**Kick-off memo: vertical take-off data-collection drone**

Our field crews collect readings from ground sensors that no mobile network reaches, and walking the routes takes days. They need an electric winged drone that rises and lands vertically on four rotors and cruises on its wing, collecting data as it passes. We plan 200 aircraft a year.

**Duty**
- Carry 1 kg of payload. The usual load is our base station: foot 84 x 104 mm, four M4 holes at 64 x 92 mm, 58 mm high over its ports, 0.56 kg, 9 to 36 V. It must come out in the field without disturbing the flight electronics.
- Fly a 50 km route at 70 km/h on one battery. Crews have chargers for 22.2 V packs, so use that voltage.
- Full thrust of at least 1.5 times what hover takes, for gusts.
- Withstand 3 g in cruise.

**Size and handling**
- Take-off mass below 9 kg with full payload.
- Span below 2.4 m. For the car, no piece may exceed 1.4 x 1.0 m in plan, and no motor lead may be unplugged to pack it.
- It will be gripped anywhere: the outside must bear a 50 N thumb without lasting damage.

**Safety**
- Crews must be able to stop all rotors by hand and by radio, whatever the autopilot does. One broken arming lead must not stop them in flight.
- The hand that arms the aircraft stays at least 150 mm outside every rotor's sweep.

**Environment**
Open ground without a runway; fair weather, with dew and the odd shower.

**How we build**
We are a small instrument firm. We can pay for simple moulds that open in one direction, but we have no laminating shop. Assembly is bench work with jigs, so alignment must not depend on a fitter's eye.

The designer's answer:

**1. What the brief fixes**

I budget 6.5 kg. My sum of the pieces comes nearer 7.5 kg with the base station aboard, still to be weighed, so I size on 7.9 kg with full payload, or 78 N. Three load cases rule:
- full thrust: 32 N at each front rotor, 40 N at each rear one;
- one rotor at full thrust while its partner on the same side stands still;
- 3 g on the wing.

**2. Cruise thrust: tilt the front pair**

A fifth, pushing motor needs no tilt mechanism. But it leaves four stopped propellers in the airstream and puts a live one at the tail, where a hand must reach the arming switch. Tilting all four doubles the mechanisms. I tilt the front two from 10° back to 90° forward and stop the rear two in cruise.

The front propellers are 14 inch and the rear ones 18 inch. The rear discs overlap the wing's trailing part with about 10 mm of air under them. I accept a thrust loss there, estimated at 15%, for a short boom.

**3. Wing and where it parts**

The wing has 0.63 m² in 2,090 mm of span. At 70 km/h (19.4 m/s) the lift coefficient is 78 / (0.5 × 1.225 × 19.4² × 0.63) = 0.54, well short of stall.

A joint at the fuselage would make the narrowest package, but the supply of all four motors would need plugs there. I part the wing at 341 mm from the middle, just outboard of the booms. Only servo and sensor leads cross, through a plug that mates as the panel slides home. The main spar, 900 mm long, sets the width of the centre piece.

The spars are carbon tubes, 12 x 10 and 10 x 8 mm, 120 mm apart. At 3 g an outer panel lifts about 70 N, centred 0.33 m outside the joint: 23 N m / 88 mm³ = 260 MPa in the main spar. At the fuselage side it would see about 520 MPa if the rear spar and foam gave no help. A rear rotor pulling alone puts 40 N × 324 / 120 = 108 N on the rear spar; 242 mm in, at the frame, that is 26 N m / 58 mm³ = 450 MPa on the same terms. Both figures must be set against the tube maker's bending strength before release, and that needs a static test too.

**4. A foam skin that bears a thumb**

Laminated shells are light, but we have no laminating shop. Bead foam comes out of a mould finished and springs back from knocks. Ours weighs 150 kg/m³, so a solid outer wing of 0.19 m² and 19 mm mean thickness would weigh 0.54 kg. I core the hull and wings:
- hull walls 5 to 6 mm, hatch skins 5 mm;
- wing stubs 5.5 mm over narrow bays;
- outer wings 5 mm on ribs at 36 mm pitch, wider at the servo, closed by a glued lower skin.

I estimate 1.6 MPa under the thumb, in foam that bears about 2. That isn't shown for the widest spans: the 50 mm bay at the servo, the hull walls, whose formers stand up to about 120 mm apart, and both hatches, over 100 mm wide without a rib. They must be worked out, and ribbed or thickened where they pass 2 MPa. Tail panels and control surfaces are thin enough to stay solid.

**5. One boom from rotor to rotor**

Two short tubes a side would pass each rotor's bending moment through the saddle under the wing. One 16 x 13 mm carbon tube, 563 mm long, keeps it in carbon. The front rotor gives 32 N × 0.323 m = 10.3 N m at the front hanger, or 56 MPa across the dowel hole, before the rise at the hole's edge.

The printed saddle hangs the tube on the spars. With one rotor stopped it also passes the other's moment to them, up to 32 N × 475 / 152 = 100 N at the front hanger, for which its PA12 is still to be calculated. Aluminium hangers and caps squeeze the tube, so no clamping screw presses on nylon. Jig-drilled dowel holes set both motors upright. Phase leads enter through slots in the tube's side, where bending strains it least.

**6. Tilt unit**

The motor's axis crosses the tilt axis, so thrust makes no tilting moment. Gravity does: 0.23 kg at 60 mm, plus propeller and cradle, is about 0.2 N m, or 0.6 at 3 g in cruise. The servo is rated at 0.7 and stalls at 2 N m.

Two 8 mm pivots in ball bearings carry the cradle; the servo's spline passes only torque. A shoulder screw in a curved slot is the end stop. The housing is milled from 6061 and the cradle is bent from 3 mm 5052. The motor leads bridge the joint in a loop behind the axis and are tied to a tab on the cradle.

**7. Tail and control surfaces**

A V-tail needs two panels and two servos, and stands clear of the ground. Each panel slides on a 6 mm rod and a metal tongue; one screw locks it.

An aileron, 385 mm long and about 50 mm deep, needs roughly 0.07 N m at full throw in cruise (230 Pa × 0.019 m² × 0.05 m × a coefficient of 0.3). Its servo is rated at 0.15. Servo arm and horn are both 16 mm, so the ratio is 1:1.

**8. Power and two ways to stop**

The 16 Ah pack holds 355 Wh. Peak current is 157 A; the pack's own board trips at 200 A. The battery plug bears 110 A steadily, so full thrust must stay brief. The pack slides 20 mm either way, which moves the balance point 1.95 × 20 / 7.9 = 5 mm.

A latched switch on the power board feeds all four controllers. ARM sets it; SAFE or a separate radio receiver clears it without the autopilot. An open lead changes nothing in flight. The price is that a broken stop wire doesn't show, so both stops are tried before each flight. On a shared lead, a single break in flight would leave the crew with neither, so switch and receiver each have their own lead to the latch, at the cost of a second socket on the board.

**9. Belly and payload**

The aircraft stands on a 146 x 192 mm foam pad, without legs. The base station stands on a belly door held by four screws and comes out downward, its four leads hanging in loops. Its sensor antenna sits on a mast on the main hatch.

**Making, at 200 a year**
- Foam shells, wings, tails and surfaces: moulded, mostly with 1.5° of draft. The fuselage splits on its middle plane, so inner pockets open toward the seam. The fuselage's spar holes and all hinge and screw holes are drilled in jigs; the tail panels' spars lie in moulded grooves, each shut by a foam strip.
- Frame, decks and trays: 3 mm plywood, laser cut, varnished; the frame is tabbed to square itself.
- Saddles, root ribs, tail box, servo frames, antenna parts: PA12, powder printed. Shapes are intricate and numbers too low for moulds.
- Boom caps and hangers: 8 mm aluminium, laser cut, then drilled; caps of the motor units and hangers are tapped.
- Rear mounts: milled 6061. Servo covers and horns: cut from ABS sheet. Pushrods: bent stainless wire.
- Pivots: turned stainless steel. Controller covers: sawn finned extrusion, which also cools the controllers.
- Bought: carbon tubes, motors, propellers, servos, bearings, battery, electronics.

**Assembly and service**
1. Glue the plywood frame; fit it and the trays in the left half; close with the right half.
2. Push both spars through; glue the saddles on them.
3. Lay each boom in from below; fit caps, controllers and leads.
4. Build the tilt units. Tighten the servo only once its spline has centred it, then fit the stop. Clamp front and rear units on the boom.
5. Slide on wings and tails and lock them.
6. Fit station, avionics and battery; balance the aircraft, close the hatches, and fit the propellers last.

For service, the hatches open with four screws, and an outer wing comes off with two.

**Check against the brief**
- Span: met, 2.09 m.
- Packing: met. The centre piece is 1.22 x 0.90 m with the tails off and propellers turned fore and aft; motor leads stay connected.
- Voltage: met, one 22.2 V pack.
- Mass: about 7.9 kg with 1 kg of payload; to be weighed.
- Payload and thrust: hover takes an estimated 80 N, or 84 N fully loaded, against 144 N. That is 1.7 times; to be tested.
- Route: 80% of the pack, less two minutes of hover at 60 A, leaves 240 Wh, or 336 W for 43 minutes. To be tested; the stopped rotors' drag is the doubt, and the cruise power must first be calculated with it.
- 3 g: to be tested.
- 50 N thumb: to be tested, once the widest spans are worked out; elsewhere the estimated margin is thin.
- Station removal: met, four screws and four plugs, with the aircraft lifted off its pad.
- Stops: both are provided and neither needs the autopilot; an open arming lead leaves the rotors running and the radio stop at work. To be tested.
- Arming hand: to be tested. The lever's tip stands about 208 mm outside the rear discs, which leaves 58 mm for fingers that come from behind the tail.
- Weather: hollows drain and plywood is varnished, but hatches have no gaskets and the nose inlets are open. To be tested in a shower; if water reaches the electronics, gaskets and hooded inlets must be added.
- Workshop: nothing is laminated here, and jigs and dowels set the alignment. One-way moulds: met. A bore for the tail panels' spar would also need a drawn pin, so the spar lies in a groove open from below, as in the outer wings, under a glued foam strip; that adds one bonded joint a panel.

Weak spots that stay open: the narrow gap under the rear blades, which needs a sum of how far blades, boom and wing bend, and front blades that would reach the ground beyond about 60° of tilt, so the aircraft must land with its rotors up. Splinters could hit the crew, so on the ground a limit set in the autopilot must hold the tilt to 45°, where the blades clear by 110 + (94 − 181) × 0.71 = 48 mm. That limit isn't in the model yet, which has only the end stop at about 90°; it is to be tested, with the propellers off, before the first flight. If a tilt sticks forward, the crew must cut all rotors by radio on the glide in and keep well clear of the landing, as the airstream still turns the front blades. Legs that lift the aircraft by more than 181 − 110 = 71 mm would keep the blades off level ground; otherwise the buyer must say whether such a landing is allowed, and no answer is in yet.

design.py (build123d, millimetres) builds the pieces and their assembly, and ends with product, the parts list, where each made piece names the folder of its shop programs. Its other words: bodies: what moves as one, the first standing still; joins: how the copies of a body hold; joints: a tree, each at 0 in the pose drawn; loops: pins that close a linkage; cables: drawn only; order: each copy with the way it comes from, and how far; show: about six seconds of the product at work; yearly: how many are made in a year; spec: the ratings, loads, sizes and flows of such a product; drives: what moves each axis; tools: tool points with their payload; balances: it walks, flies, swims or balances. Part 1 of 4:

FILE: design.py
"""Tilt-rotor VTOL drone. x runs along the left wing, y aft, z up; the belly pad lies on the floor."""

import math
from bisect import bisect
from functools import cache
from itertools import accumulate

from build123d import *


DRAFT = 1.5  # of the foam mouldings
GLUE = 0.1  # bond line
PLAY = 0.2  # the least clearance of printed and cut pieces
SHELL = 1.2  # wall of the printed pieces
PLY = 3
M3_CLEAR, M4_CLEAR, DRILL_POINT = 3.4, 4.5, 118

# Fuselage; a row is y, half width, bottom, widest line, top
HULL = [(-317, 3, 114, 117, 120), (-311, 28, 96, 118, 140), (-297, 49, 79, 120, 160), (-272, 67, 65, 123, 179),
        (-232, 83, 54, 126, 194), (-177, 94, 47, 129, 204), (-106, 101, 42, 134, 208), (-16, 104, 37, 139, 207),
        (85, 102, 35, 139, 203), (185, 95, 37, 139, 198), (285, 83, 43, 139, 190), (386, 72, 54, 138, 182),
        (486, 61, 68, 134, 173), (587, 46, 87, 131, 159), (667, 33, 103, 129, 148), (712, 22, 113, 127, 141),
        (728, 12, 120, 127, 135), (733, 3, 124, 127, 130)]
HULL_FULLNESS = 2.4  # 2 is an ellipse
CABIN = [(-309, 4, 114, 118, 122), (-303, 25, 100, 119, 137), (-291, 43, 85, 121, 149), (-268, 61, 71, 123, 153), (-232, 72, 64, 126, 178),
         (-177, 80, 61, 129, 190), (-106, 86, 56, 134, 194), (-50, 84, 53, 137, 193), (-16, 74, 52, 139, 192),
         (85, 70, 50, 139, 188), (185, 70, 51, 139, 184), (285, 68, 57, 139, 176), (386, 58, 68, 138, 168),
         (460, 50, 78, 135, 162), (495, 40, 88, 134, 153), (512, 22, 108, 133, 145), (516, 4, 128, 132, 136)]
HULL_WALL, HOLLOWS = 5, [(-246, -189), (-181, -109), (-101, 24), (36, 145), (155, 236), (244, 322), (330, 421), (429, 523)]  # between the formers
SPAR_BOSS = (19, 38)  # two formers widen round the spars
POCKETS = [(110, (-268, -240), (0, 146)), (60, (510, 612), (0, 102)), (60, (535, 557), (114, 137)),  # reach in x, y, z: under the nose plate, round the tail box
           (20, (655, 674), (0, 150)), (11, (668, 704), (0, 150))]  # and in the tail cone
SILL_X, SILL_Y, SILL_UNDER = 55, (-254, -46), 74  # carries the battery tray along both sides
BULGE_Y, BULGE_HALF, BULGE_CORNER, BULGE_EDGE = (-44, 176), 86, 55, 12
BULGE_DRAFT = 0.5  # of its flat bottom
PAD_T, PAD_SIZE, PAD_CORNER, PAD_WINDOW, PAD_WINDOW_CORNER = 5, (146, 192), 42, (122, 134), 6
BAY_Y, BAY_HALF, BAY_FLOOR, BAY_CORNER = (-37, 169), 80, 16, 49  # payload bay
BAY_DRAFT = 3  # of its floor
DOOR_Y, DOOR_SIZE, DOOR_GAP, DOOR_WINDOW = sum(BULGE_Y) / 2, (116, 124), 0.5, (68, 70)  # the payload tray is the bay's door
INLET_AT, INLET_WAY, INLET_D = (50, -295, 117), (-0.55, 0.83, 0.1), 12
HATCH_Z = 162  # underside of both hatches
HATCH = [(0, -274), (44, -269), (53, -259), (57, -226), (58, 52), (80, 56), (80, 148), (74, 157), (61, 165), (61, 178), (0, 180)]
REAR_HATCH = [(0, 180), (61, 178), (61, 240), (53, 282), (44, 322), (0, 330)]
HATCH_TOP, HATCH_GAP = 210, 0.3
HATCH_KEY_X, HATCH_KEY_Y = (24, 34), (160, 183)  # two tongues of the rear hatch lie in notches of the main one
HATCH_SKIN, HATCH_RIM, BOSS_D = 5, 4, 22
HATCH_SCREWS, REAR_HATCH_SCREWS = [(0, -259), (0, 168)], [(48, 236), (-48, 236)]
WELL_D, HATCH_SEAT_H = 14, 6
GNSS_Y, GNSS_D, GNSS_Z, GNSS_LID_D, GNSS_MOUTH = 372, 76, (165, 190), 56, 52
GNSS_NECK, HOOK_W, HOOK_BARB, HOOK_AT, HOOK_STOP = 8, 8, 0.7, 90, (4, 3)
LAMP_Y, LAMP_MOUTH = 425, (16, 8)
LAMP, LAMP_TOP, LAMP_LENS = (20, 11, 9), 174, (5, 3)
SWITCH_AT, SWITCH_DROOP, SWITCH_SWEEP = (27, 692, 121), 20, 15  # left of the tail cone, 200 outside the rear rotors' discs
CUP_D, CUP_L, CUP_FACE, CUP_KEY = 19, 16, 2, (0.6, 0.8)
TOGGLE, TOGGLE_BUSH, TOGGLE_PITCH = (13.2, 7.9, 9.7), (6, 9), 0.75  # standard miniature toggle switch
TOGGLE_NUT, TOGGLE_LEVER, TOGGLE_LUGS = (8, 2), (5, 15), (4.7, 4.2)
MAST_Y, MAST_D, MAST_FOOT_D, MAST_SEAT = 100, 12, 20, 201
DOME_D, DOME_Z, DOME_H, DISH_H = 66, 226, 12, 9
RECESS = [(0, 530), (21, 531), (20, 612), (17, 630), (10, 646), (0, 647)]
TAIL_BOX_Z, TUNNEL_Y, TUNNEL_Z, TUNNEL_HALF = (109, 142), (503, 531), (118, 138), 11
CONE_WAY = (4, (642, 658), (117, 125))  # for the arming switch's lead
TAIL_RIB_Y, TAIL_PLUG, TAIL_PLUG_AT = (561, 576), (6.5, 22), (4.5, 554, 133)  # the plugs are M5 connectors
DRAIN_D, TAIL_DRAINS, HULL_DRAINS = 4, (635, 660), (-194, -114, 249, 335, 434)  # at the lowest point of each hollow
TAIL_LUGS = [(34, (563, 580), (122, 147)), (28, (613, 627), (122, 141))]  # reach in x, y, z

# Wing; a row is span, leading edge, trailing edge, thickness, rise of the chord
WING_Z, JOINT_X = 145, 341
STUB = [(62, -122, 338, 80, 0), (86, -110, 326, 64, 0), (100, -102, 318, 52, 0), (120, -96, 310, 45, 0),
        (180, -88, 294, 41, 0), (260, -77, 272, 37, 0), (JOINT_X, -66, 251, 33, 0)]
PANEL = [(JOINT_X, -66, 251, 33, 0), (650, -41, 237, 29, 0), (950, -17, 222, 25, 0), (980, -14, 220, 24, 0),
         (1007, -3, 217, 22, 1), (1025, 25, 213, 18, 3), (1037, 62, 208, 13, 7), (1045, 112, 199, 5, 12)]
CAMBER, EDGE_T = 0.01, 3  # the trailing edge is blunt
MAIN_Y, MAIN_D, MAIN_L = 30, 12, 900  # joining spars
REAR_Y, REAR_D, REAR_L = 150, 10, 800
SLEEVE_D, SLEEVE_L, SLIDE, TUBE_LEAD_IN = 14, 480, 0.1, 0.4  # the play of a ground spar in its tube
STUB_SKIN_T, SKIN_T, WEB, SPAR_BED = 5.5, 5, 5, (1, 8)  # the wings are cored between ribs that are close enough to bear a hand
STUB_BAYS = [((-100, -35), 335), ((-26, 11), 335), ((0, 17), 270), ((43, 86), 270), ((94, 138), 270),
             ((162, 180), 270), ((168, 203), 335), ((212, 233), 215)]  # y at the floor, and the floor's x
STUB_NOSE, CORE_DRAFT = ((62, -96), (JOINT_X, -56)), 0.5  # the first bay's front follows the leading edge
WING_SKIN = [(359, -51), (995, 8), (995, 148), (900, 163), (544, 163), (544, 185),
             (408, 185), (408, 138), (359, 138)]  # the lower skin, notched for the rear spar's socket
RIB_PITCH, RIB_RUNS = 36, ((360, 612), (668, 992))  # either side of the aileron's servo
WING_RIBS = [x for first, last in RIB_RUNS for x in range(first, last + 1, RIB_PITCH)]
DUCTS, DUCT_Z, PLUG_Y = ((66, 84), (96, 116)), (-8, 4), 100  # cable ways to the saddle, and the wing's plug
LOCK_SCREWS = [(290, 59), (333, 67)]
LOCK_WELLS = (WELL_D, 7)
AILERON_X, AILERON_Y, AILERON_HINGES = (560, 945), 182, (585, 755, 915)
AILERON_SERVO_X = 640
PITOT_AT, PITOT_SLOPE, PITOT_BOX = (558, 88, -11.2), 2.6, (30, 22, 10)
LEAD_GROOVE = 12

# Tail, in its own frame: x along the hinge line from the root, y aft
TAIL_DIHEDRAL, TAIL_SWEEP, TAIL_AT = 31, 10, (26, 676, 134.5)
TAIL = [(0, -158, 53, 20, 0), (130, -141, 51, 18, 0), (239, -122, 50, 16, 0), (284, -111, 49, 15, 0),
        (322, -91, 49, 13, 0), (349, -62, 48, 10, 0), (372, -16, 48, 6, 0), (388, 34, 47, 4, 0)]
RUDDER_X, RUDDER_HINGES, TAIL_SERVO_X = (29, 325), (45, 170, 280), 80
TAIL_SPAR_Y, TAIL_SPAR_D, TAIL_SPAR_L = -103, 8, 200
TAIL_ROD_D, TAIL_ROD_IN, TAIL_ROD_L = 6, 42, 120
TAIL_TONGUE_Y, TAIL_TONGUE, TAIL_TONGUE_IN = -55, (40, 8, 4), 17
LEAD_Y, TAIL_LEAD_D = -80, 9
TAIL_LOCK_X, TAIL_LOCK_WELL, TAIL_LOCK_D = 14, 5, 2.5
TAIL_BLOCK = (26, -110, -49, 5.5)  # length, front, back, half height

# Control surfaces: hinge, servo and linkage in the frame of the hinge line
THROW, HINGE_GAP, END_GAP = 20, 0.3, 1
HINGE_D, HINGE_L, HINGE_PIN, KNUCKLE_D, KNUCKLE_L = 3, 16, 1.2, 5, 2.5  # barbed hinge points; the knuckle swings in a counterbore
SERVO_Y, SERVO_Z, LEVER = -62, -2.5, 16
SERVO_W, SERVO_L, SERVO_T, SERVO_AXIS, SERVO_LUG_T = 26, 29, 13, 6.5, 2
SERVO_MID = SERVO_Y + SERVO_AXIS - SERVO_L / 2
SERVO_LUGS = (SERVO_MID - 18, SERVO_MID + 18)
ARM_X, ARM_T = 16.5, 2
FRAME_SIZE, FRAME_Z, COVER_T = (50, 47), (-9.5, 4.2), 1
SERVO_SOCKET, SERVO_PLUG, SERVO_PLUG_IN = (18, 10, 4), (14, 8, 2.6), 11  # three-pole servo connector, 2.54 pitch
COVER_SCREWS = [(x, SERVO_MID + y) for x in (-21, 21) for y in (-19.5, 19.5)]
ROD_D, ROD_BEND, ROD_LEG = 2, 3, 5.5
HORN_L, HORN_DEEP, HORN_EYE = 22, 1.5, 2.05
KEEPER_T, KEEPER_W, KEEPER_Y, KEEPER_BARB = 1, 4.4, (7, 10), 0.3

# Booms and rotors
BOOM_X, BOOM_Z, BOOM_D, TUBE_WALL = 317, 110, 16, 1
TILT_Y, REAR_ROTOR_Y = -309, 354
BOOM_Y, BOOM_BORE = (-236, 327), 13  # one tube from rotor to rotor
LEAD_SLOTS, LEAD_SLOT, GROMMET_T = (44, 136), (32, 9), 0.8  # in the tube's side, where bending strains it least
TILT_RANGE = (-10, 90)
FRONT_PHASE, REAR_PHASE = (9, -10), (27, -31)  # left, right
FRONT_MOTOR = dict(d=47, h=54, base=40, stator=40, stack=20, crown=12, seat=16, shaft=6, stud=29)
REAR_MOTOR = dict(d=60, h=27, base=49, stator=50, stack=12, crown=3.5, seat=18, shaft=4, stud=5)
MOTOR_PCD, MOTOR_BASE_T, PROP_PITCH = 25, 4, 12  # four M3 under each motor, two M3 in a rear propeller
# A blade row is radius, chord, angle, thickness
FRONT_BLADE = [(6, 14, 10, 7), (22, 16, 34, 5), (45, 32, 39, 4), (65, 34, 31, 3.2), (100, 28, 21, 2.5), (140, 21, 14, 1.8), (172, 14, 11, 1.4), (181, 8, 10, 1)]
REAR_BLADE = [(6, 18, 3, 4), (26, 22, 14, 4), (55, 40, 18, 4), (80, 40, 15, 3.5), (130, 32, 10, 2.6), (180, 23, 8, 1.8), (218, 16, 6, 1.3), (228, 8, 6, 1)]
FRONT_HUB, REAR_HUB = (22, 10), (24, 5)  # diameter, height
PROP_PLATE_D, PROP_PLATE_T = 22, 1.5
PROP_WASHER_T = 1.6

# Plywood frame and trays; an outline is the left half
SIDE_X, SIDE_Y, SIDE_Z = 72, (0, 188), (84, HATCH_Z - PLY)
BULKHEAD_Y, BULKHEAD_TAB, BULKHEAD_RIM = (10, 178), (98, 145), 8
DECK_Z, DECK_TABS, DECK_TAB_L, DECK_MOUTH = 106, (50, 135), 30, (88, 108)
BAY_MID = 90  # the avionics lie between the spars
TRAY_SCREWS = [(x, BAY_MID + y) for x in (-54, 54) for y in (-22, 22)]
STACK_PITCH = (60, 70)
STACK = [(x * STACK_PITCH[0] / 2, BAY_MID + y * STACK_PITCH[1] / 2) for x in (-1, 1) for y in (-1, 1)]
STATION_SCREWS = [(x, DOOR_Y + y) for x in (-32, 32) for y in (-46, 46)]
DOOR_SCREWS = [(x, DOOR_Y + y) for x in (-51, 51) for y in (-36, 36)]
RING_Y, RING_MOUTH = (-10, 138), (88, 108)
HATCH_DECK = [(0, 156), (69, 160), (69, 250), (58, 330), (0, 336)]
NOSE_PLATE = [(0, -279), (36, -276), (36, -249), (0, -248)]
RADIO_TRAY, RADIO_Z = [(0, 204), (68, 208), (68, 270), (62, 324), (0, 328)], 96
BATTERY_TRAY = [(0, -266), (44, -264), (57, -240), (64, -190), (64, -40), (56, -14), (54, 13), (0, 13)]
BATTERY, BATTERY_Y, TRIM = (76, 190, 63), -140, 20  # each stop slides this far either way, to balance the aircraft
STRAP_Y, STRAP_W, STRAP_T = (-190, -90), 20, 1.2
FENCE_H, FENCE_ARM, FENCE_T, FENCE_RIB, PACK_PLAY = 14, 16, 2, 5, 2
FOOT_X, FOOT_W, FOOT_T, FOOT_SCREW_Y = 48, 12, 3, 58  # the stops' slotted feet; the screws stand this far from the pack's middle
STOP_SCREWS = [(x, BATTERY_Y + y) for y in (FOOT_SCREW_Y, -FOOT_SCREW_Y) for x in (-FOOT_X, FOOT_X)]
NUT_D, NUT_FLANGE = 5.5, (11, 0.8)  # flanged M4 press nut for 3 mm plywood

# Electronics
BOARD, BOARD_T, BOARD_CORNER, SPACER_H, PILLAR_H, DAMPER_H, STUD_L = (72, 106), 1.6, 3, 6, 15, 8, 5
TERMINALS, TERMINAL_H = [(8, -46), (-16, -46)], 7  # M5, for the battery's plus and minus; a driver reaches them between spar and autopilot
XT60_X, XT60_YS, XT60_PITCH, XT60_CONTACT = 27.5, (-9, 9), 7.2, 8  # controller sockets; their contacts begin this far from the pins
OUTLET_X, OUTLET_Y, XT30_PITCH, XT30_CONTACT = 17, 39, 5, 7  # fused XT30 outlets
SENSE_AT, LAMP_AT, RELAY_AT, ARMING_AT = (-32, -25), (32, -25), (32, 24.3), (-32, 24.3)  # sockets for sensing, lamp, cut-off receiver and arming switch
BOARD_Z = DECK_Z + 2 * PLY + SPACER_H
PILOT_Z = BOARD_Z + BOARD_T + PILLAR_H + DAMPER_H
AUTOPILOT, STATION, LUG_T = (46, 78, 16), (84, 80, 50), 3
TELEMETRY, RECEIVER, REGULATOR, ESC = (28, 50, 12), (22, 40, 10), (26, 44, 12), (26, 56, 11)
TELEMETRY_AT, RECEIVER_AT, REGULATORS_AT = (18, 290), (-18, 290), [(-18, 232), (18, 232)]
CUT_OFF, CUT_OFF_AT = (18, 32, 10), (47, 226)
DIPOLE, DIPOLE_Y = (90, 10, 6), -1
STATION_PORTS, PORT_D, PORT_H = [(15, -34), (-15, -34), (15, 34), (-15, 34)], 6.4, 8  # cellular and sensor antenna (SMB), supply, data
GNSS_MODULE, MONOPOLE = (44, 12), (44, 13)
POWER_PLUG, POWER_PITCH = (15, 26, 32), 16
POWER_PLUG_AT = (35, BULKHEAD_Y[0] - (PLY + POWER_PLUG[0]) / 2, 163)  # its mouth looks up at the hatch
WING_PLUG, WING_PLUG_NOSE = (10, 20, 9), (5, 16, 5)

# Boom saddle, from the boom's middle and the wing's chord
HEAD_X, HEAD_Y, HEAD_Z = (-41, JOINT_X - BOOM_X), (18, 162), (-15.5, 8.5)
POD_HALF, POD_BOTTOM, POD_NOTCH, POD_BOSS, POD_SEAL, POD_DRAIN = 17, -56, 17, (6.5, 9), (6, 18), (4, 90)
GUSSET_L, MAIN_GUSSET_FOOT, MAIN_GUSSET_T = 22, 38, 2.4
ROOF_T, ROOF_WINDOW, ROOF_WINDOWS, EYE_WALL = 2, (46, 26), (97, 127), 1.5
ESC_Y, POD_SCREWS, POD_COVER_T = (56, 124), [(x, y) for x in (-13.2, 13.2) for y in (21.5, 158.5)], 1.2
FIN_COUNT, FIN_T, FIN_H, FIN_R = 5, 1, 6, 0.4
TONGUE_L, TONGUE_Y, TONGUE_Z = 58, (50, 76), (0.5, 6.5)
RIB_T, RIB_BOTTOM, RIB_SOCKET_L = 12, -9, 62

# Tilt unit, from the tilt axis
HOUSING_HALF, HOUSING_Y, HOUSING_H, HOUSING_ROOM, ROOM_Y, MILL_R = 24, (-23.5, 45), 11, 21, (-20.5, 42), 3.2
NECK_HALF, NECK_Y, NECK_Z, NECK_END, CLAMP_Y, CONTOUR_R, WIRE_BORE = 10, 51, -8.5, 72, (74, 106), 5.2, 13
WINDOW_Y, WINDOW_D, ACCESS_D = 21, 12, 6.5
TILT_CASE = (-20, 14.6, -10.1, 30.3, 20)  # standard servo: bottom, top, front, back, width
TILT_EAR_X, TILT_EAR_T, TILT_EAR_L, TILT_COLLAR, TILT_SPLINE_END = 4.6, 2.5, 54.5, 16.2, 20
TILT_HOLES = [(y, z) for y in (-14.65, 34.85) for z in (-5, 5)]
LEDGE_X, LEDGE_Y = TILT_EAR_X + TILT_EAR_T, (TILT_CASE[2] - 1.5, TILT_CASE[3] + 1.5)
SPLINE, SPLINE_ROOT, SPLINE_TEETH = 5.9, 5.4, 25  # standard 25-tooth servo spline
BEARING_BORE, BEARING_D, BEARING_W, BEARING_FLANGE = 8, 12, 3.5, (13.6, 0.8)  # MF128
CRADLE_IN, CRADLE_T, CRADLE_HALF, CRADLE_Z, CRADLE_CORNER = 25.5, 3, 21, (-14, 35), 8
CRADLE_OUT, BEARING_OUT = CRADLE_IN + CRADLE_T, HOUSING_HALF + BEARING_FLANGE[1]
APRON_HALF, APRON_Z = 18, 16
TAB_HALF, TAB_END, TAB_WINDOW, TIE_Y, TIE_HALF = 9, 40, (11, 14, 29), 34.5, 7  # takes the motor's leads under the bell to their tie
PHASE_D, TIE, TIE_HEAD = 3, (2.5, 1), (5, 4.7, 3.6)  # 16 AWG; a tie's strap and head
PILOT_D, PIVOT_FLANGE, PIVOT_PITCH, PIVOT_BORE, FIT, LEAD_IN = 9, (20, 2), 14.5, 5.3, 0.02, 0.3
STOP_R, STOP_D, STOP_L, STOP_SLOT, OVERRUN = 15.5, 4, 6, 4.8, 1  # a shoulder screw
SHAFT_HOLE, END_FLOAT = 11, 0.15  # the float takes up the width of the bent cradle
BEARING_SEAT, JOURNAL_D = BEARING_D - 0.01, BEARING_BORE - FIT  # N7 and f6: the outer ring is pressed in, the pivot slides in by hand
BUSH_BORE, BUSH_L = 11.5, NECK_END - ROOM_Y[1]  # shields the leads that flex

# Boom clamps of the tilt units and rear mounts: two caps under a half seat, and a dowel in the boom's crown
CLAMP_HALF, CLAMP_PITCH, WAIST_R, CLAMP_GAP = 16, 24, 8, 1
CAP_W, CAP_EAR, CAP_R = 8, 6, 11
DOWEL_D, DOWEL_END, FRONT_DOWEL_L, REAR_DOWEL_L = 3, BOOM_BORE / 2, 4, 8  # the dowels end in the tube's wall, clear of the leads
DOWEL_SEAT, DOWEL_HOLE = DOWEL_D - FIT, DOWEL_D + 0.05

# Boom clamps of the saddle: a hanger and a cap at each end of the pod
HANGER_HALF, HANGER_Y = 18.5, (HEAD_Y[0] - PLAY - CAP_W / 2, HEAD_Y[1] + PLAY + CAP_W / 2)

# Rear mount, from the boom's axis under the motor
MOUNT_Y, MOUNT_TOP, RISER_Y, SEAT_Z, SEAT_D, SEAT_POCKET, SEAT_T = (-59, -27), 15, (-24, -17.5), (26, 34), 40, 34, 3
THROAT_AT, THROAT_R = (16.5, -20), 6.5
LEAD_HOLE_Y, LEAD_HOLE_D, MOUNT_HOLE = -11.5, 10, 8
MOUNT_BUSH = (8, 16)  # bore and length


def faired(rows, count):
    """Rows at even steps on curves that pass through the given ones without overshoot."""
    steps = [math.hypot(b[0] - a[0], max(abs(v - u) for u, v in zip(a[1:], b[1:]))) for a, b in zip(rows, rows[1:])]
    rates = [[(v - u) / h for u, v in zip(a, b)] for a, b, h in zip(rows, rows[1:], steps)]
    inner = [[2 * p * q / (p + q) if p * q > 0 else 0 for p, q in zip(a, b)] for a, b in zip(rates, rates[1:])]
    slopes, marks, out = [rates[0], *inner, rates[-1]], [0, *accumulate(steps)], []
    for i in range(count):
        s = i * marks[-1] / (count - 1)
        k = min(bisect(marks, s), len(steps)) - 1
        t, h = (s - marks[k]) / steps[k], steps[k]
        out.append([(1 + 2 * t) * (1 - t) ** 2 * a + t * (1 - t) ** 2 * h * p + t * t * (3 - 2 * t) * b + t * t * (t - 1) * h * q
                    for a, b, p, q in zip(rows[k], rows[k + 1], slopes[k], slopes[k + 1])])
    return out


def hull_section(y, half, bottom, widest, top, whole):
    """A fuselage frame, or its left half. It leans by the draft where it meets the seam."""
    lean, points = math.tan(math.radians(DRAFT)) * half, []
    for k in range(401):
        turn = k * math.pi / 400
        out, up = (abs(v) ** (2 / HULL_FULLNESS) for v in (math.sin(turn) * (0 < k < 400), math.cos(turn)))
        high = top - widest if k < 200 else bottom - widest
        points.append(Vector(half * out, y, widest + (high - math.copysign(lean, high) * out) * up))
    run = [0, *accumulate((b - a).length for a, b in zip(points, points[1:]))]
    spots = [(bisect(run, s := run[-1] * k / 14) - 1, s) for k in range(1, 14)]
    even = [points[0], *(points[i] + (points[i + 1] - points[i]) * ((s - run[i]) / (run[i + 1] - run[i])) for i, s in spots), points[-1]]
    ways = [Vector(way * half, 0, -2 * lean).normalized() * (run[-1] / 14) for way in (1, -1)]
    side = Edge.make_spline(even, ways, parameters=list(range(15)), scale=False)
    return Face(Wire([side, side.mirror(Plane.YZ) if whole else Edge.make_line(even[-1], even[0])]))


@cache
def hull(whole=False):
    with BuildPart() as skin:
        loft([hull_section(*row, whole) for row in faired(HULL, 56)])
    return skin.part


@cache
def cabin():
    with BuildPart() as room:
        loft([hull_section(*row, True) for row in faired(CABIN, 40)])
    return room.part


@cache
def lining():
    """The inside of the hull's wall."""
    rows = [(y, half - 1.2 * HULL_WALL, bottom + HULL_WALL, widest, top - HULL_WALL) for y, half, bottom, widest, top in HULL[3:-2]]
    with BuildPart() as room:
        loft([hull_section(*row, True) for row in faired(rows, 34)])
    return room.part


def aerofoil(x, front, back, thick, rise, camber, edge=EDGE_T):
    """A four-digit section with a blunt trailing edge; nose and tail lie on the chord line."""
    chord, points = back - front, []
    for k in range(-12, 13):
        u = 1 - math.cos(k * math.pi / 24)
        half = 5 * (thick - 0.3 * edge) * (0.2969 * u ** 0.5 - 0.126 * u - 0.3516 * u ** 2 + 0.2843 * u ** 3 - 0.1036 * u ** 4) + edge / 2 * u
        points.append((x, front + chord * u, rise + 4 * camber * chord * u * (1 - u) + math.copysign(half, k)))
    return Face(Wire([Edge.make_spline(points, parameters=list(range(25))), Edge.make_line(points[-1], points[0])]))


@cache
def stub_skin():
    with BuildPart() as skin:
        loft([aerofoil(*row[:4], WING_Z, CAMBER) for row in faired(STUB, 18)])
    return skin.part


@cache
def panel_skin():
    with BuildPart() as skin:
        loft([aerofoil(*row, CAMBER) for row in faired(PANEL, 44)])
    return skin.part


@cache
def tail_skin():
    with BuildPart() as skin:
        loft([aerofoil(*row, 0) for row in faired(TAIL, 24)])
    return skin.part


def prism(plane, corners, depth, taper=0):
    """A polygon raised from a plane, narrowing by the taper."""
    with BuildPart() as solid:
        with BuildSketch(plane) as foot:
            with BuildLine():
                Polyline(*corners, close=True)
            make_face()
        extrude(foot.sketch, amount=depth, dir=plane.z_dir, taper=taper)
    return solid.part


def block(xs, ys, zs):
    with BuildPart() as solid:
        with Locations([tuple(sum(v) / 2 for v in (xs, ys, zs))]):
            Box(*(abs(v[1] - v[0]) for v in (xs, ys, zs)))
    return solid.part


def rod(start, way, d, length):
    with BuildPart() as solid:
        with BuildSketch(Plane(origin=start, z_dir=way)):
            Circle(d / 2)
        extrude(amount=length)
    return solid.part


def drilled(start, way, d, depth):
    """A hole that ends in the point of a twist drill."""
    point = d / 2 / math.tan(math.radians(DRILL_POINT / 2))
    return Plane(origin=start, z_dir=way).location * turned([(0, 0), (d / 2, 0), (d / 2, depth), (0, depth + point)])


def both_sides(half):
    """The whole outline from its left half, which begins and ends on the middle line."""
    return [*half, *((-x, y) for x, y in half[-2:0:-1])]


def opposite(place):
    """The place on the right side that answers one on the left."""
    plane = Plane(place)
    across = lambda v: Vector(-v.X, v.Y, v.Z)
    return Plane(origin=across(plane.origin), x_dir=-across(plane.x_dir), z_dir=across(plane.z_dir)).location


def pair(place, turn=Location()):
    return [place, opposite(place) * turn]


def mirrored(piece):
    with BuildPart() as other:
        add(piece.mirror(Plane.YZ))
    return other.part


TAIL_PLACE = Pos(TAIL_AT) * Rot(0, -TAIL_DIHEDRAL, 0) * Rot(0, 0, TAIL_SWEEP)
SWITCH_PLACE = Pos(SWITCH_AT) * Rot(0, 0, SWITCH_SWEEP) * Rot(0, 90 + SWITCH_DROOP, 0)
UP, DOWN = (Align.CENTER, Align.CENTER, Align.MIN), (Align.CENTER, Align.CENTER, Align.MAX)
WING_PLACE = Pos(0, 0, WING_Z)
SLOPE = math.tan(math.radians(DRAFT))


@cache
def bulge():
    """The left half of the belly bulge round the payload bay."""
    with BuildPart() as solid:
        with BuildSketch(Plane.XY.offset(PAD_T - 2)):
            with BuildLine():
                front, back = BULGE_Y
                FilletPolyline((0, front), (BULGE_HALF, front + BULGE_HALF * SLOPE), (BULGE_HALF, back - BULGE_HALF * SLOPE), (0, back), radius=BULGE_CORNER)
                Line((0, back), (0, front))
            make_face()
        extrude(amount=WING_Z - 30, dir=(0, 0, 1))
        split(bisect_by=Plane(Pos(0, 0, PAD_T - 0.5) * Rot(0, -BULGE_DRAFT, 0)), keep=Keep.TOP)
        fillet([e for e in solid.faces().sort_by(Axis.Z)[0].edges() if e.center().X > 1], BULGE_EDGE)
    return solid.part


def blade_section(radius, chord, angle, thick, hand, z):
    section = aerofoil(0, -0.38 * chord, 0.62 * chord, thick, 0, 0.03, edge=0.4)
    return Pos(radius, 0, z) * Rot(-angle, 0, 0) * section if hand < 0 else (Pos(radius, 0, z) * Rot(-angle, 0, 0) * section).mirror(Plane.XZ)


def propeller(rows, hub, bore, hand, screws=()):
    """Two twisted blades on a hub; hand 1 turns anticlockwise seen from above."""
    blade = Solid.make_loft([blade_section(*row, hand, hub[1] / 2).outer_wire() for row in faired(rows, 14)])
    with BuildPart() as prop:
        Cylinder(hub[0] / 2, hub[1], align=UP)
        with PolarLocations(0, 2):
            add(blade)
        with BuildSketch(Plane.XY.offset(hub[1]), Plane.XY.offset(-5)):
            Circle(hub[0] / 2 + 1)
        extrude(amount=5, mode=Mode.SUBTRACT)  # faced seats
        Hole(bore / 2)
        for x in screws:
            with Locations((x, 0)):
                Hole(M3_CLEAR / 2)
    return prop.part


# Foam mouldings: tough EPO bead foam of 150 kg/m3, which dents and springs back; it bears about 2 MPa, and a thumb's 50 N asks 1.6

def pocket(plane, us, vs, depth, draft=DRAFT):
    """A drafted pocket whose floor lies in the plane and which opens against the plane's normal."""
    flare = depth * math.tan(math.radians(draft))
    with BuildPart() as room:
        for level, more in ((0, 0), (-depth, 2 * flare)):
            with BuildSketch(plane.offset(level)):
                with Locations((sum(us) / 2, sum(vs) / 2)):
                    Rectangle(us[1] - us[0] + more, vs[1] - vs[0] + more)
        loft(ruled=True)
    return room.part


def wider(span, by=GLUE):
    return span[0] - by, span[1] + by


def around(middle, size):
    return middle - size / 2, middle + size / 2


def side_pocket(x, ys, zs):
    """A pocket in the fuselage half, open toward the seam."""
    return pocket(Plane.YZ.offset(x + GLUE), wider(ys), wider(zs), x + 2)


def side_boss(x, ys, zs):
    """What stands in from the fuselage's wall as far as x."""
    return pocket(Plane(origin=(x, 0, 0), x_dir=(0, -1, 0), z_dir=(-1, 0, 0)), (-ys[1], -ys[0]), zs, 50)


def under_pocket(xs, ys, roof):
    """A pocket in a wing or tail, open downward."""
    return pocket(Plane.XY.offset(roof), wider(xs), wider(ys), roof + 20)


def plan_prism(half, zs, grow=0):
    with BuildPart() as solid:
        with BuildSketch(Plane.XY.offset(zs[0])):
            Polygon(*both_sides(half), align=None)
            if grow:
                offset(amount=grow, kind=Kind.INTERSECTION)
        extrude(amount=zs[1] - zs[0], dir=(0, 0, 1))
    return solid.part


def tray_slot(half, zs, grow=GLUE):
    """The drafted slot that takes a tray's edge."""
    reach = max(x for x, y in half) + grow + 1
    return plan_prism(half, wider(zs, 5), grow) & side_pocket(reach, (-400, 800), zs)


def hatch_prism(half, gap, bottom):
    with BuildPart() as solid:
        with BuildSketch(Plane.XY.offset(HATCH_TOP)):
            Polygon(*both_sides(half), align=None)
            if gap:
                offset(amount=-gap, kind=Kind.INTERSECTION)
        extrude(amount=HATCH_TOP - bottom, dir=(0, 0, -1), taper=DRAFT)
    return solid.part


def hatch_keys(grow, taper):
    """The rear hatch's two tongues, or the room round them; the size holds where they meet the hull's skin."""
    top = HATCH_TOP - 10
    with BuildPart() as keys:
        with BuildSketch(Plane.XY.offset(top)):
            with Locations(*((way * sum(HATCH_KEY_X) / 2, sum(HATCH_KEY_Y) / 2) for way in (1, -1))):
                Rectangle(HATCH_KEY_X[1] - HATCH_KEY_X[0] + 2 * grow, HATCH_KEY_Y[1] - HATCH_KEY_Y[0] + 2 * grow)
        extrude(amount=top - HATCH_Z + (2 if grow else 0), dir=(0, 0, -1), taper=taper)
    return keys.part


def above(x, z, draft):
    """The plane through x, z that falls toward the seam."""
    return Plane(Pos(x, 0, z) * Rot(0, -draft, 0))


def bay_outline(inset):
    with BuildSketch() as outline:
        with BuildLine():
            (front, back), half = wider(BAY_Y, -inset), BAY_HALF - inset
            rise = half * SLOPE
            FilletPolyline((0, front), (half, front + rise), (half, back - rise), (0, back), radius=BAY_CORNER - inset)
            Line((0, back), (0, front))
        make_face()
        mirror(about=Plane.YZ)
    return outline.sketch


@cache
def half_body():
    """The outside of the left half: hull, wing stub and belly bulge, with the tail's seat and the saddle's pocket."""
    with BuildPart() as body:
        add(hull())
        add(stub_skin())
        add(bulge())
        add(TAIL_PLACE * block((0, 30), (-260, 80), (-45, 45)), mode=Mode.SUBTRACT)
        saddle_floor = Plane(origin=(BOOM_X + HEAD_X[0] - GLUE, 0, WING_Z), x_dir=(0, -1, 0), z_dir=(-1, 0, 0))
        add(pocket(saddle_floor, wider((-HEAD_Y[1], -HEAD_Y[0])), (-30, HEAD_Z[1] + GLUE), 70, 1), mode=Mode.SUBTRACT)
    return body.part


@cache
def half_rooms():
    """All that the mould's core forms in the left half."""
    with BuildPart() as bay:
        extrude(Pos(0, 0, PAD_T) * bay_outline(0), amount=SIDE_Z[0] + 6 - PAD_T, dir=(0, 0, 1))
        split(bisect_by=above(BAY_HALF, BAY_FLOOR, BAY_DRAFT), keep=Keep.TOP)
    with BuildPart() as mouth:
        add(hatch_prism(HATCH[:-2] + REAR_HATCH[2:], 0, SIDE_Z[1] - 5))
        split(bisect_by=above(0, SIDE_Z[1], DRAFT), keep=Keep.TOP)
    with BuildPart() as hollows:
        for ys in HOLLOWS:
            add(side_pocket(110, wider(ys, -2), (0, 220)))
        for room in POCKETS:
            add(side_pocket(*room))
        for y in (MAIN_Y, REAR_Y):
            add(side_boss(SIDE_X, around(y, SPAR_BOSS[0]), around(WING_Z, SPAR_BOSS[1])), mode=Mode.SUBTRACT)
        add(TAIL_PLACE * block((-HULL_WALL, 30), (-260, 80), (-45, 45)), mode=Mode.SUBTRACT)  # wall behind the tail's seat
        add(lining(), mode=Mode.INTERSECT)
    sill = side_boss(SILL_X, SILL_Y, (SILL_UNDER, SIDE_Z[0] - PLY / 2))
    with BuildPart() as lamp_mouth:
        with BuildSketch(Plane.XY.offset(LAMP_TOP - 1)), Locations((0, LAMP_Y)):
            Ellipse(LAMP_MOUTH[0] / 2, LAMP_MOUTH[1] / 2)
        extrude(amount=15)
    with BuildPart() as stub_bays:
        for ys, floor in STUB_BAYS:
            add(pocket(Plane.YZ.offset(floor), ys, around(WING_Z, 100), floor - STUB[0][0] - 3, CORE_DRAFT))
        add(prism(Plane.XY, [*STUB_NOSE, *((x, STUB[0][1]) for x, y in STUB_NOSE[::-1])], 2 * WING_Z), mode=Mode.SUBTRACT)
        for shift in (-STUB_SKIN_T, STUB_SKIN_T):
            add(Pos(0, 0, shift) * stub_skin(), mode=Mode.INTERSECT)
    ducts = [pocket(Plane.YZ.offset(BOOM_X + HEAD_X[0] + 2), ys, [WING_Z + z for z in DUCT_Z], 20) for ys in DUCTS]
    return [
        *(room - sill for room in (cabin(), *hollows.solids())), *stub_bays.solids(), *ducts, bay.part, mouth.part,
        side_pocket(DOOR_SIZE[0] / 2 + DOOR_GAP, around(DOOR_Y, DOOR_SIZE[1] + 2 * DOOR_GAP), (-5, BAY_FLOOR + 1)),
        side_pocket(SIDE_X + PLY, SIDE_Y, SIDE_Z),
        *(tray_slot(outline, (SIDE_Z[1], HATCH_Z)) for outline in (HATCH_DECK, NOSE_PLATE)),
        tray_slot(RADIO_TRAY, (RADIO_Z, RADIO_Z + PLY)),
        tray_slot(BATTERY_TRAY, (SIDE_Z[0] - PLY, SIDE_Z[0])),
        rod((0, GNSS_Y, WING_Z), (0, 0, 1), GNSS_D + 2 * GLUE, 55),
        side_pocket(LAMP[0] / 2, around(LAMP_Y, LAMP[1]), (WING_Z, LAMP_TOP)), lamp_mouth.part,
        plan_prism(RECESS, (TAIL_BOX_Z[1] - 5, HATCH_TOP)),
        tray_slot(RECESS, TAIL_BOX_Z, SHELL + GLUE),
        side_pocket(TUNNEL_HALF, TUNNEL_Y, TUNNEL_Z), side_pocket(*CONE_WAY),
        *(side_pocket(*lug) for lug in TAIL_LUGS),
        *(rod((0, y, TAIL_BOX_Z[0] + 2), (0, 0, -1), DRAIN_D, 25) for y in TAIL_DRAINS),
        *(rod((0, y, SIDE_Z[0] - 2 * PLY), (0, 0, -1), DRAIN_D, 45) for y in HULL_DRAINS),
    ]


def half_holes():
    """Jig-drilled holes of both halves, on the left: start, way, diameter, depth."""
    inner, outer = SIDE_X + PLY, BOOM_X + HEAD_X[0]
    ducts = [((x, y, WING_Z), (way, 0, 0), d, (outer - inner) / 2 + 6)
             for y, d in ((MAIN_Y, MAIN_D + GLUE), (REAR_Y, REAR_D + GLUE)) for x, way in ((inner, 1), (outer, -1))]
    wells = [((x, y, WING_Z + 22), (0, 0, -1), d, 20) for (x, y), d in zip(LOCK_SCREWS, LOCK_WELLS)]
    inward = tuple(-Plane(TAIL_PLACE).x_dir)
    tail = [(tuple((TAIL_PLACE * Pos(1, y, 0)).position), inward, d, depth)
            for y, d, depth in ((TAIL_SPAR_Y, TAIL_ROD_D + GLUE, 16), (TAIL_TONGUE_Y, TAIL_LEAD_D + GLUE, 14), (LEAD_Y, TAIL_LEAD_D, 28))]
    way = Vector(INLET_WAY).normalized()
    return [*ducts, *wells, *tail, (tuple(Vector(INLET_AT) - way * 3), tuple(way), INLET_D, 32)]


def switch_hole():
    """In the left half only; the switch's cup goes in as far as the drill's cone."""
    return tuple((SWITCH_PLACE * Pos(0, 0, 1)).position), tuple(-Plane(SWITCH_PLACE).z_dir), CUP_D, CUP_L + 1


def moulding(body, rooms=(), holes=()):
    with BuildPart() as piece:
        add(body)
        for room in rooms:
            add(room, mode=Mode.SUBTRACT)
        for hole in holes:
            add(drilled(*hole), mode=Mode.SUBTRACT)
    return piece.part


@cache
def plain_half():
    return moulding(half_body(), half_rooms(), half_holes())


def make_left_half():
    return moulding(plain_half(), holes=[switch_hole()])


def make_right_half():
    return mirrored(plain_half())


def wells(screws):
    return [((x, y, HATCH_TOP), (0, 0, -1), WELL_D, HATCH_TOP - HATCH_Z + 6) for x, y in screws]


def hatch_plug(half, bosses, walls=()):
    """A hatch before the hull's skin trims its top: hollow from below, with a rim and bosses."""
    with BuildPart() as hollow:
        with BuildSketch(Plane.XY.offset(HATCH_Z - 1)):
            Polygon(*both_sides(half), align=None)
            offset(amount=-HATCH_RIM - HATCH_GAP - (HATCH_TOP - HATCH_Z) * SLOPE, kind=Kind.INTERSECTION)
        extrude(amount=HATCH_TOP - HATCH_Z, dir=(0, 0, 1), taper=1)
        for x, y, foot in bosses:
            with Locations((x, y, foot)):
                Cone(BOSS_D / 2, BOSS_D / 2 + 60 * SLOPE, 60, align=UP, mode=Mode.SUBTRACT)
        for wall in walls:
            add(wall, mode=Mode.SUBTRACT)
        add(Pos(0, 0, -HATCH_SKIN) * hull(True), mode=Mode.INTERSECT)
    with BuildPart() as plug:
        add(hatch_prism(half, HATCH_GAP, HATCH_Z))
        add(hollow.part, mode=Mode.SUBTRACT)
    return plug.part


def hatch_form():
    bosses = [*((x, y, HATCH_Z - 2) for x, y in HATCH_SCREWS), (0, MAST_Y, MAST_SEAT - 14)]
    plug = hatch_plug(HATCH, bosses, [hatch_keys(HATCH_RIM + 2, DRAFT)]) - hatch_keys(2 * HATCH_GAP, -DRAFT)
    return plug, [*wells(HATCH_SCREWS), ((0, MAST_Y, HATCH_TOP), (0, 0, -1), MAST_D + GLUE, 32)]


def rear_hatch_form():
    return hatch_plug(REAR_HATCH, [(x, y, HATCH_Z - 2) for x, y in REAR_HATCH_SCREWS]) + hatch_keys(0, DRAFT), wells(REAR_HATCH_SCREWS)


def mast_seat():
    return rod((0, MAST_Y, MAST_SEAT), (0, 0, 1), MAST_FOOT_D + 2 * PLAY, 6)


def make_hatch():
    plug, holes = hatch_form()
    return moulding(plug & hull(True), [mast_seat()], holes)


def make_rear_hatch():
    plug, holes = rear_hatch_form()
    return moulding(plug & hull(True), holes=holes)


def span_prism(xs):
    """The stretch of a wing between two stations; both ends lean away from the chord plane by the draft."""
    high = 30
    lean = high * SLOPE
    return prism(Plane.XZ.offset(-400), [(xs[0], 0), (xs[0] + lean, -high), (xs[1] - lean, -high), (xs[1], 0), (xs[1] - lean, high), (xs[0] + lean, high)], 800)


def panel_body(skin, root):
    with BuildPart() as body:
        add(skin)
        add(span_prism((root + GLUE, root + 800)), mode=Mode.INTERSECT)
    return body.part


def flap_body(skin, xs, hinge_y):
    """A control surface; its nose is bevelled for the throw."""
    high, nose = 15, hinge_y + HINGE_GAP
    bevel = high * math.tan(math.radians(THROW + 1))
    with BuildPart() as body:
        add(prism(Plane.YZ.offset(xs[0] - 5), [(nose, 0), (nose + bevel, -high), (nose + 90, -high), (nose + 90, high), (nose + bevel, high)], xs[1] - xs[0] + 10))
        add(span_prism(xs), mode=Mode.INTERSECT)
        add(skin, mode=Mode.INTERSECT)
    return body.part


def spar_groove(xs, y, d):
    r = d / 2 + GLUE / 2
    with BuildPart() as groove:
        with BuildSketch(Plane.YZ.offset(xs[0] - 2)):
            with BuildLine():
                ThreePointArc((y - r, 0), (y, r), (y + r, 0))
                Polyline((y + r, 0), (y + r + 20 * SLOPE, -20), (y - r - 20 * SLOPE, -20), (y - r, 0))
            make_face()
        extrude(amount=xs[1] - xs[0] + 4, dir=(1, 0, 0))
        add(under_pocket(xs, around(y, 2 * d), r + 1), mode=Mode.INTERSECT)
    return groove.part


def hinge_holes(stations, hinge_y, way):
    """Jig-drilled from the hinge line, forward (-1) or aft (1): the knuckle's counterbore and the hinge point's hole."""
    return [((x, hinge_y, 0), (0, way, 0), d, depth) for x in stations for d, depth in ((KNUCKLE_D, KNUCKLE_L), (HINGE_D + GLUE, HINGE_L + 0.5))]


def fixed_rooms(root, flap, hinge_y, servo_x):
    """Cut-out, servo bay and lead groove of a wing or tail."""
    return [under_pocket(wider(flap, END_GAP), (hinge_y - HINGE_GAP, hinge_y + 90), 12),
            under_pocket(around(servo_x, FRAME_SIZE[0]), around(hinge_y + SERVO_MID, FRAME_SIZE[1]), FRAME_Z[1]),
            under_pocket((root + 5, servo_x), around(hinge_y + LEAD_Y, LEAD_GROOVE), 1)]


def horn_slot(hinge_y, servo_x):
    return under_pocket((servo_x + ARM_X, servo_x + ARM_X + ARM_T), (hinge_y - 3, hinge_y + HORN_L), HORN_DEEP)


def skin_prism(outline, grow, taper):
    """A lower skin's outline, raised from under the panel to its chord plane."""
    with BuildPart() as solid:
        with BuildSketch(Plane.XY.offset(-20)):
            Polygon(*outline, align=None)
            if grow:
                offset(amount=grow, kind=Kind.INTERSECTION)
        extrude(amount=20 if grow >= 0 else 45, dir=(0, 0, 1), taper=taper)
    return solid.part


def wing_bays():
    """Between the ribs; the spar's sleeve lies in them and in a half seat under the upper skin."""
    front, back = (pick(y for x, y in WING_SKIN) for pick in (min, max))
    servo_wall = AILERON_Y + SERVO_MID - FRAME_SIZE[1] / 2 - WEB
    with BuildPart() as bays:
        for xs in zip(WING_RIBS, WING_RIBS[1:]):
            end = servo_wall if xs[0] < AILERON_SERVO_X < xs[1] else back
            add(pocket(Plane.XY.offset(22), wider(xs, -WEB / 2 - 0.6), wider((front, end), -0.5), 41))
        seat = Plane(origin=(0, 0, -1), x_dir=(1, 0, 0), z_dir=(0, 0, -1))
        add(pocket(seat, (JOINT_X, JOINT_X + SLEEVE_L + WEB), around(-MAIN_Y, SLEEVE_D + 2 * WEB), 25), mode=Mode.SUBTRACT)
        add(skin_prism(WING_SKIN, -4, DRAFT), mode=Mode.INTERSECT)
    return [bay & Pos(0, 0, -SKIN_T) * panel_skin() for bay in bays.solids()]


def wing_skin_form():
    """The lower skin before the panel's surface trims its outside: with windows for servo and sensor, and a bed for the spar's sleeve."""
    servo = around(AILERON_SERVO_X, FRAME_SIZE[0]), around(AILERON_Y + SERVO_MID, FRAME_SIZE[1])
    pitot = around(PITOT_AT[0], PITOT_BOX[0] + 2 * PLAY), around(PITOT_AT[1], PITOT_BOX[1] + 2 * PLAY)
    from_above = lambda xs, ys: pocket(Plane(origin=(0, 0, -20), x_dir=(1, 0, 0), z_dir=(0, 0, -1)), wider(xs), wider((-ys[1], -ys[0])), 22)
    bed = from_above((AILERON_SERVO_X, JOINT_X + SLEEVE_L + 1), around(MAIN_Y, SPAR_BED[1])) & Pos(0, 0, SKIN_T - SPAR_BED[0]) * panel_skin()
    with BuildPart() as sheet:
        add(skin_prism(WING_SKIN, 0, DRAFT))
        for room in (from_above(*servo), from_above(*pitot), Pos(0, 0, SKIN_T) * panel_skin(), bed):
            add(room, mode=Mode.SUBTRACT)
    return panel_skin(), sheet.part


def wing_form():
    root, rebate = JOINT_X - 3, skin_prism(WING_SKIN, PLAY, DRAFT) - Pos(0, 0, SKIN_T) * panel_skin()
    return panel_body(panel_skin(), JOINT_X), [
        rebate, *wing_bays(),
        *fixed_rooms(JOINT_X, AILERON_X, AILERON_Y, AILERON_SERVO_X),
        under_pocket((root, JOINT_X + RIB_T), HEAD_Y, HEAD_Z[1]),
        spar_groove((JOINT_X + 5, JOINT_X + RIB_SOCKET_L), REAR_Y, REAR_D + 2 * (PLAY + SHELL)),
        spar_groove((JOINT_X + 5, JOINT_X + SLEEVE_L), MAIN_Y, SLEEVE_D)], hinge_holes(AILERON_HINGES, AILERON_Y, -1)


def aileron_form():
    return flap_body(panel_skin(), AILERON_X, AILERON_Y), [horn_slot(AILERON_Y, AILERON_SERVO_X)], hinge_holes(AILERON_HINGES, AILERON_Y, 1)


def tail_form():
    length, front, back, half = TAIL_BLOCK
    return panel_body(tail_skin(), 0), [
        *fixed_rooms(0, (-3, RUDDER_X[1]), 0, TAIL_SERVO_X),
        under_pocket((-3, length), (front, back), half),
        spar_groove((5, TAIL_SPAR_L), TAIL_SPAR_Y, TAIL_SPAR_D)], [
        ((TAIL_LOCK_X, TAIL_TONGUE_Y, 11), (0, 0, -1), TAIL_LOCK_WELL, 10), *hinge_holes(RUDDER_HINGES, 0, -1)]


def rudder_form():
    return flap_body(tail_skin(), RUDDER_X, 0), [horn_slot(0, TAIL_SERVO_X)], hinge_holes(RUDDER_HINGES, 0, 1)


@cache
def make_left_wing():
    return moulding(*wing_form())


def make_right_wing():
    return mirrored(make_left_wing())


@cache
def make_left_aileron():
    return moulding(*aileron_form())


def make_right_aileron():
    return mirrored(make_left_aileron())


@cache
def make_left_tail():
    """Solid foam."""
    return moulding(*tail_form())


def make_right_tail():
    return mirrored(make_left_tail())


@cache
def make_left_tail_strip():
    """Shuts the groove under the tail panel's spar, from the tail block outward."""
    strip = spar_groove((TAIL_BLOCK[0] + 1, TAIL_SPAR_L - GLUE), TAIL_SPAR_Y, TAIL_SPAR_D - 2 * GLUE) & tail_skin()
    return moulding(strip, [block((0, TAIL_SPAR_L + 10), around(TAIL_SPAR_Y, 3 * TAIL_SPAR_D), (-(TAIL_SPAR_D + GLUE) / 2, 20))])


def make_right_tail_strip():
    return mirrored(make_left_tail_strip())


@cache
def make_left_ruddervator():
    return moulding(*rudder_form())


def make_right_ruddervator():
    return mirrored(make_left_ruddervator())


@cache
def make_left_wing_skin():
    skin, sheet = wing_skin_form()
    return moulding(sheet & skin)


def make_right_wing_skin():
    return mirrored(make_left_wing_skin())

# Pieces cut from sheet

def make_belly_pad():
    with BuildPart() as pad:
        with BuildSketch():
            RectangleRounded(*PAD_SIZE, PAD_CORNER)
            RectangleRounded(*PAD_WINDOW, PAD_WINDOW_CORNER, mode=Mode.SUBTRACT)
        extrude(amount=PAD_T)
    return pad.part


def make_frame_side():
    with BuildPart() as side:
        with BuildSketch():
            with Locations((sum(SIDE_Y) / 2, sum(SIDE_Z) / 2)):
                RectangleRounded(SIDE_Y[1] - SIDE_Y[0], SIDE_Z[1] - SIDE_Z[0], 5)
            for y, d in ((MAIN_Y, MAIN_D + PLAY), (REAR_Y, REAR_D + PLAY)):
                with Locations((y, WING_Z)):
                    Circle(d / 2, mode=Mode.SUBTRACT)
            with Locations(*((y, sum(BULKHEAD_TAB) / 2) for y in BULKHEAD_Y)):
                Rectangle(PLY + PLAY, BULKHEAD_TAB[1] - BULKHEAD_TAB[0] + PLAY, mode=Mode.SUBTRACT)
            with Locations(*((y, DECK_Z + PLY / 2) for y in DECK_TABS)):
                Rectangle(DECK_TAB_L + PLAY, PLY + PLAY, mode=Mode.SUBTRACT)
            with Locations((BAY_MID, WING_Z - 11)):
                RectangleRounded(86, 32, 8, mode=Mode.SUBTRACT)  # way for the wing's leads
            with Locations(*((y, SIDE_Z[0] + 11) for y in DECK_TABS)):
                SlotOverall(70, 11, mode=Mode.SUBTRACT)
        extrude(amount=PLY)
    return side.part


def make_bulkhead():
    half, (low, high) = SIDE_X - BULKHEAD_RIM, wider(SIDE_Z, -BULKHEAD_RIM)
    with BuildSketch() as windows:
        Rectangle(2 * half, high - low)
        for way in (1, -1):
            Rectangle(4 * half, 6, rotation=way * math.degrees(math.atan2(high - low, 2 * half)), mode=Mode.SUBTRACT)  # braces
        fillet(windows.vertices(), 2)
    with BuildPart() as bulkhead:
        with BuildSketch():
            with Locations((0, sum(BULKHEAD_TAB) / 2)):
                Rectangle(2 * (SIDE_X + PLY), BULKHEAD_TAB[1] - BULKHEAD_TAB[0])
            with Locations((0, sum(SIDE_Z) / 2)):
                Rectangle(2 * SIDE_X, SIDE_Z[1] - SIDE_Z[0])
                add(windows.sketch, mode=Mode.SUBTRACT)
        extrude(amount=PLY)
    return bulkhead.part


def make_frame_deck():
    with BuildPart() as deck:
        with BuildSketch():
            with Locations((0, sum(BULKHEAD_Y) / 2)):
                Rectangle(2 * SIDE_X, BULKHEAD_Y[1] - BULKHEAD_Y[0] - PLY)
            with Locations(*((0, y) for y in DECK_TABS)):
                Rectangle(2 * (SIDE_X + PLY), DECK_TAB_L)
            with Locations((0, BAY_MID)):
                RectangleRounded(*DECK_MOUTH, 3, mode=Mode.SUBTRACT)
            with Locations((0, BULKHEAD_Y[0] + 14), (0, BULKHEAD_Y[1] - 18)):
                SlotOverall(110, 14, mode=Mode.SUBTRACT)  # ways for the base station's leads
            with Locations((0, BAY_MID)), GridLocations(116, 44, 2, 3):
                RectangleRounded(14, 20, 4, mode=Mode.SUBTRACT)
            with Locations(*TRAY_SCREWS):
                Circle(NUT_D / 2, mode=Mode.SUBTRACT)
        extrude(amount=PLY)
    return deck.part


def make_hatch_deck():
    with BuildPart() as deck:
        with BuildSketch():
            Polygon(*both_sides(HATCH_DECK), align=None)
            with Locations((0, 255)):
                RectangleRounded(72, 128, 10, mode=Mode.SUBTRACT)
            for y, long in ((201, 38), (290, 64)):
                with Locations((0, y)):
                    RectangleRounded(98, long, 10, mode=Mode.SUBTRACT)
            with Locations((0, 168)), GridLocations(68, 0, 2, 1):
                SlotOverall(44, 9, mode=Mode.SUBTRACT)
            with Locations(HATCH_SCREWS[1], *REAR_HATCH_SCREWS):
                Circle(NUT_D / 2, mode=Mode.SUBTRACT)
        extrude(amount=PLY, dir=(0, 0, 1))
    return deck.part


def make_nose_plate():
    """Lies in a slot of both halves, with its front edge under the lip of the hatch's mouth."""
    with BuildPart() as plate:
        with BuildSketch():
            Polygon(*both_sides(NOSE_PLATE), align=None)
            with Locations(HATCH_SCREWS[0]):
                Circle(NUT_D / 2, mode=Mode.SUBTRACT)
        extrude(amount=PLY, dir=(0, 0, 1))
    return plate.part


def make_bay_ring():
    """Bonded in the payload bay; the tray is screwed under it."""
    with BuildPart() as ring:
        with BuildSketch():
            add(bay_outline(GLUE))
            with Locations((0, sum(RING_Y) / 2)):
                Rectangle(4 * BAY_HALF, RING_Y[1] - RING_Y[0], mode=Mode.INTERSECT)
            with Locations((0, DOOR_Y)):
                RectangleRounded(*RING_MOUTH, 3, mode=Mode.SUBTRACT)
                with GridLocations(134, 50, 2, 2):
                    SlotOverall(42, 10, rotation=90, mode=Mode.SUBTRACT)
            with Locations(*DOOR_SCREWS):
                Circle(NUT_D / 2, mode=Mode.SUBTRACT)
        extrude(amount=PLY, dir=(0, 0, 1))
    return ring.part


def make_payload_tray():
    """Comes out of the belly with the base station, whose foot shuts its window and is cooled there."""
    with BuildPart() as tray:
        with BuildSketch():
            with Locations((0, DOOR_Y)):
                RectangleRounded(*DOOR_SIZE, 2)
                RectangleRounded(*DOOR_WINDOW, 8, mode=Mode.SUBTRACT)
            with Locations(*STATION_SCREWS):
                Circle(NUT_D / 2, mode=Mode.SUBTRACT)
            with Locations(*DOOR_SCREWS):
                Circle(M4_CLEAR / 2, mode=Mode.SUBTRACT)
        extrude(amount=PLY)
    return tray.part


def make_radio_tray():
    with BuildPart() as tray:
        with BuildSketch():
            Polygon(*both_sides(RADIO_TRAY), align=None)
            for x, y, long in ((45, 282, 70), (-45, 265, 104)):
                with Locations((x, y)):
                    RectangleRounded(22, long, 8, mode=Mode.SUBTRACT)
            for (x, y), (wide, long, high) in ((TELEMETRY_AT, TELEMETRY), (RECEIVER_AT, RECEIVER), *((at, REGULATOR) for at in REGULATORS_AT)):
                with Locations((x, y)):
                    RectangleRounded(wide - 9, long - 9, 4, mode=Mode.SUBTRACT)  # each unit is taped on by its rim
        extrude(amount=PLY, dir=(0, 0, 1))
    return tray.part


def make_avionics_tray():
    with BuildPart() as tray:
        with BuildSketch():
            with Locations((0, BAY_MID)):
                RectangleRounded(80, 98, 6)
                RectangleRounded(122, 58, 6)
                RectangleRounded(44, 80, 8, mode=Mode.SUBTRACT)
                with GridLocations(84, 0, 2, 1):
                    RectangleRounded(20, 28, 5, mode=Mode.SUBTRACT)
            with Locations(*TRAY_SCREWS):
                Circle(M4_CLEAR / 2, mode=Mode.SUBTRACT)
            with Locations(*STACK):
                Circle(M3_CLEAR / 2, mode=Mode.SUBTRACT)
        extrude(amount=PLY)
    return tray.part


def make_battery_tray():
    with BuildPart() as tray:
        with BuildSketch():
            Polygon(*both_sides(BATTERY_TRAY), align=None)
            with Locations(*((way * (BATTERY[0] + STRAP_T) / 2, y) for way in (-1, 1) for y in STRAP_Y)):
                SlotOverall(STRAP_W + 5, 3, rotation=90, mode=Mode.SUBTRACT)
            for y, long in ((-228, 46), (BATTERY_Y, 70), (-52, 46), (-8, 22)):
                with Locations((0, y)):
                    RectangleRounded(62, long, 8, mode=Mode.SUBTRACT)
            for y, long in ((-231, 30), (BATTERY_Y, 54), (-35, 58)):
                with Locations((0, y)), GridLocations(90, 0, 2, 1):
                    SlotOverall(long, 12, rotation=90, mode=Mode.SUBTRACT)
            with Locations(*STOP_SCREWS):
                Circle(NUT_D / 2, mode=Mode.SUBTRACT)
        extrude(amount=PLY, dir=(0, 0, 1))
    return tray.part


def clamp_screws(ys):
    """Two for each cap of a boom clamp."""
    return [(way * CLAMP_PITCH / 2, y) for y in wider(ys, -CAP_W / 2) for way in (-1, 1)]


def cap_outline(half=CLAMP_HALF):
    with BuildSketch() as outline:
        with Locations((0, -CLAMP_GAP / 2)):
            Rectangle(2 * half, CAP_EAR, align=(Align.CENTER, Align.MAX))
        fillet(outline.vertices().group_by(Axis.Y)[0], 1)
        Circle(CAP_R)
        with Locations((0, -CLAMP_GAP / 2)):
            Rectangle(4 * CAP_R, 4 * CAP_R, align=(Align.CENTER, Align.MIN), mode=Mode.SUBTRACT)
        Circle(BOOM_D / 2, mode=Mode.SUBTRACT)
    return outline.sketch


def half_clamp(half, hole):
    """Lies flat, as it is cut; the boom's axis is z."""
    with BuildPart() as cap:
        extrude(cap_outline(half), amount=CAP_W, dir=(0, 0, 1))
        for way in (1, -1):
            add(rod((way * CLAMP_PITCH / 2, 0, CAP_W / 2), (0, -1, 0), hole, CAP_R), mode=Mode.SUBTRACT)
    return cap.part


def make_clamp_cap():
    return half_clamp(CLAMP_HALF, 3)  # M3


def make_saddle_cap():
    return half_clamp(CLAMP_HALF, M3_CLEAR)


def make_boom_hanger():
    """Its ears hook in the saddle, so that the screws squeeze only metal and tube."""
    with BuildPart() as hanger:
        add(half_clamp(HANGER_HALF, 3))  # M3
        add(rod((0, 0, CAP_W / 2), (0, -1, 0), DOWEL_SEAT, CAP_R + 1), mode=Mode.SUBTRACT)
    return hanger.part


def tongue_outline():
    long, wide, thick = TAIL_TONGUE
    with BuildSketch() as outline:
        with Locations((long / 2 - TAIL_TONGUE_IN, 0)):
            Rectangle(long, wide)
        chamfer(outline.vertices(), 1.5)
    return outline.sketch


def make_tail_tongue():
    """Bonded in the tail box; the panel slides over it and is screwed to it."""
    with BuildPart() as tongue:
        extrude(tongue_outline(), amount=TAIL_TONGUE[2])
        with Locations((TAIL_LOCK_X, 0)):
            Hole(TAIL_LOCK_D / 2)  # M2.5
    return tongue.part
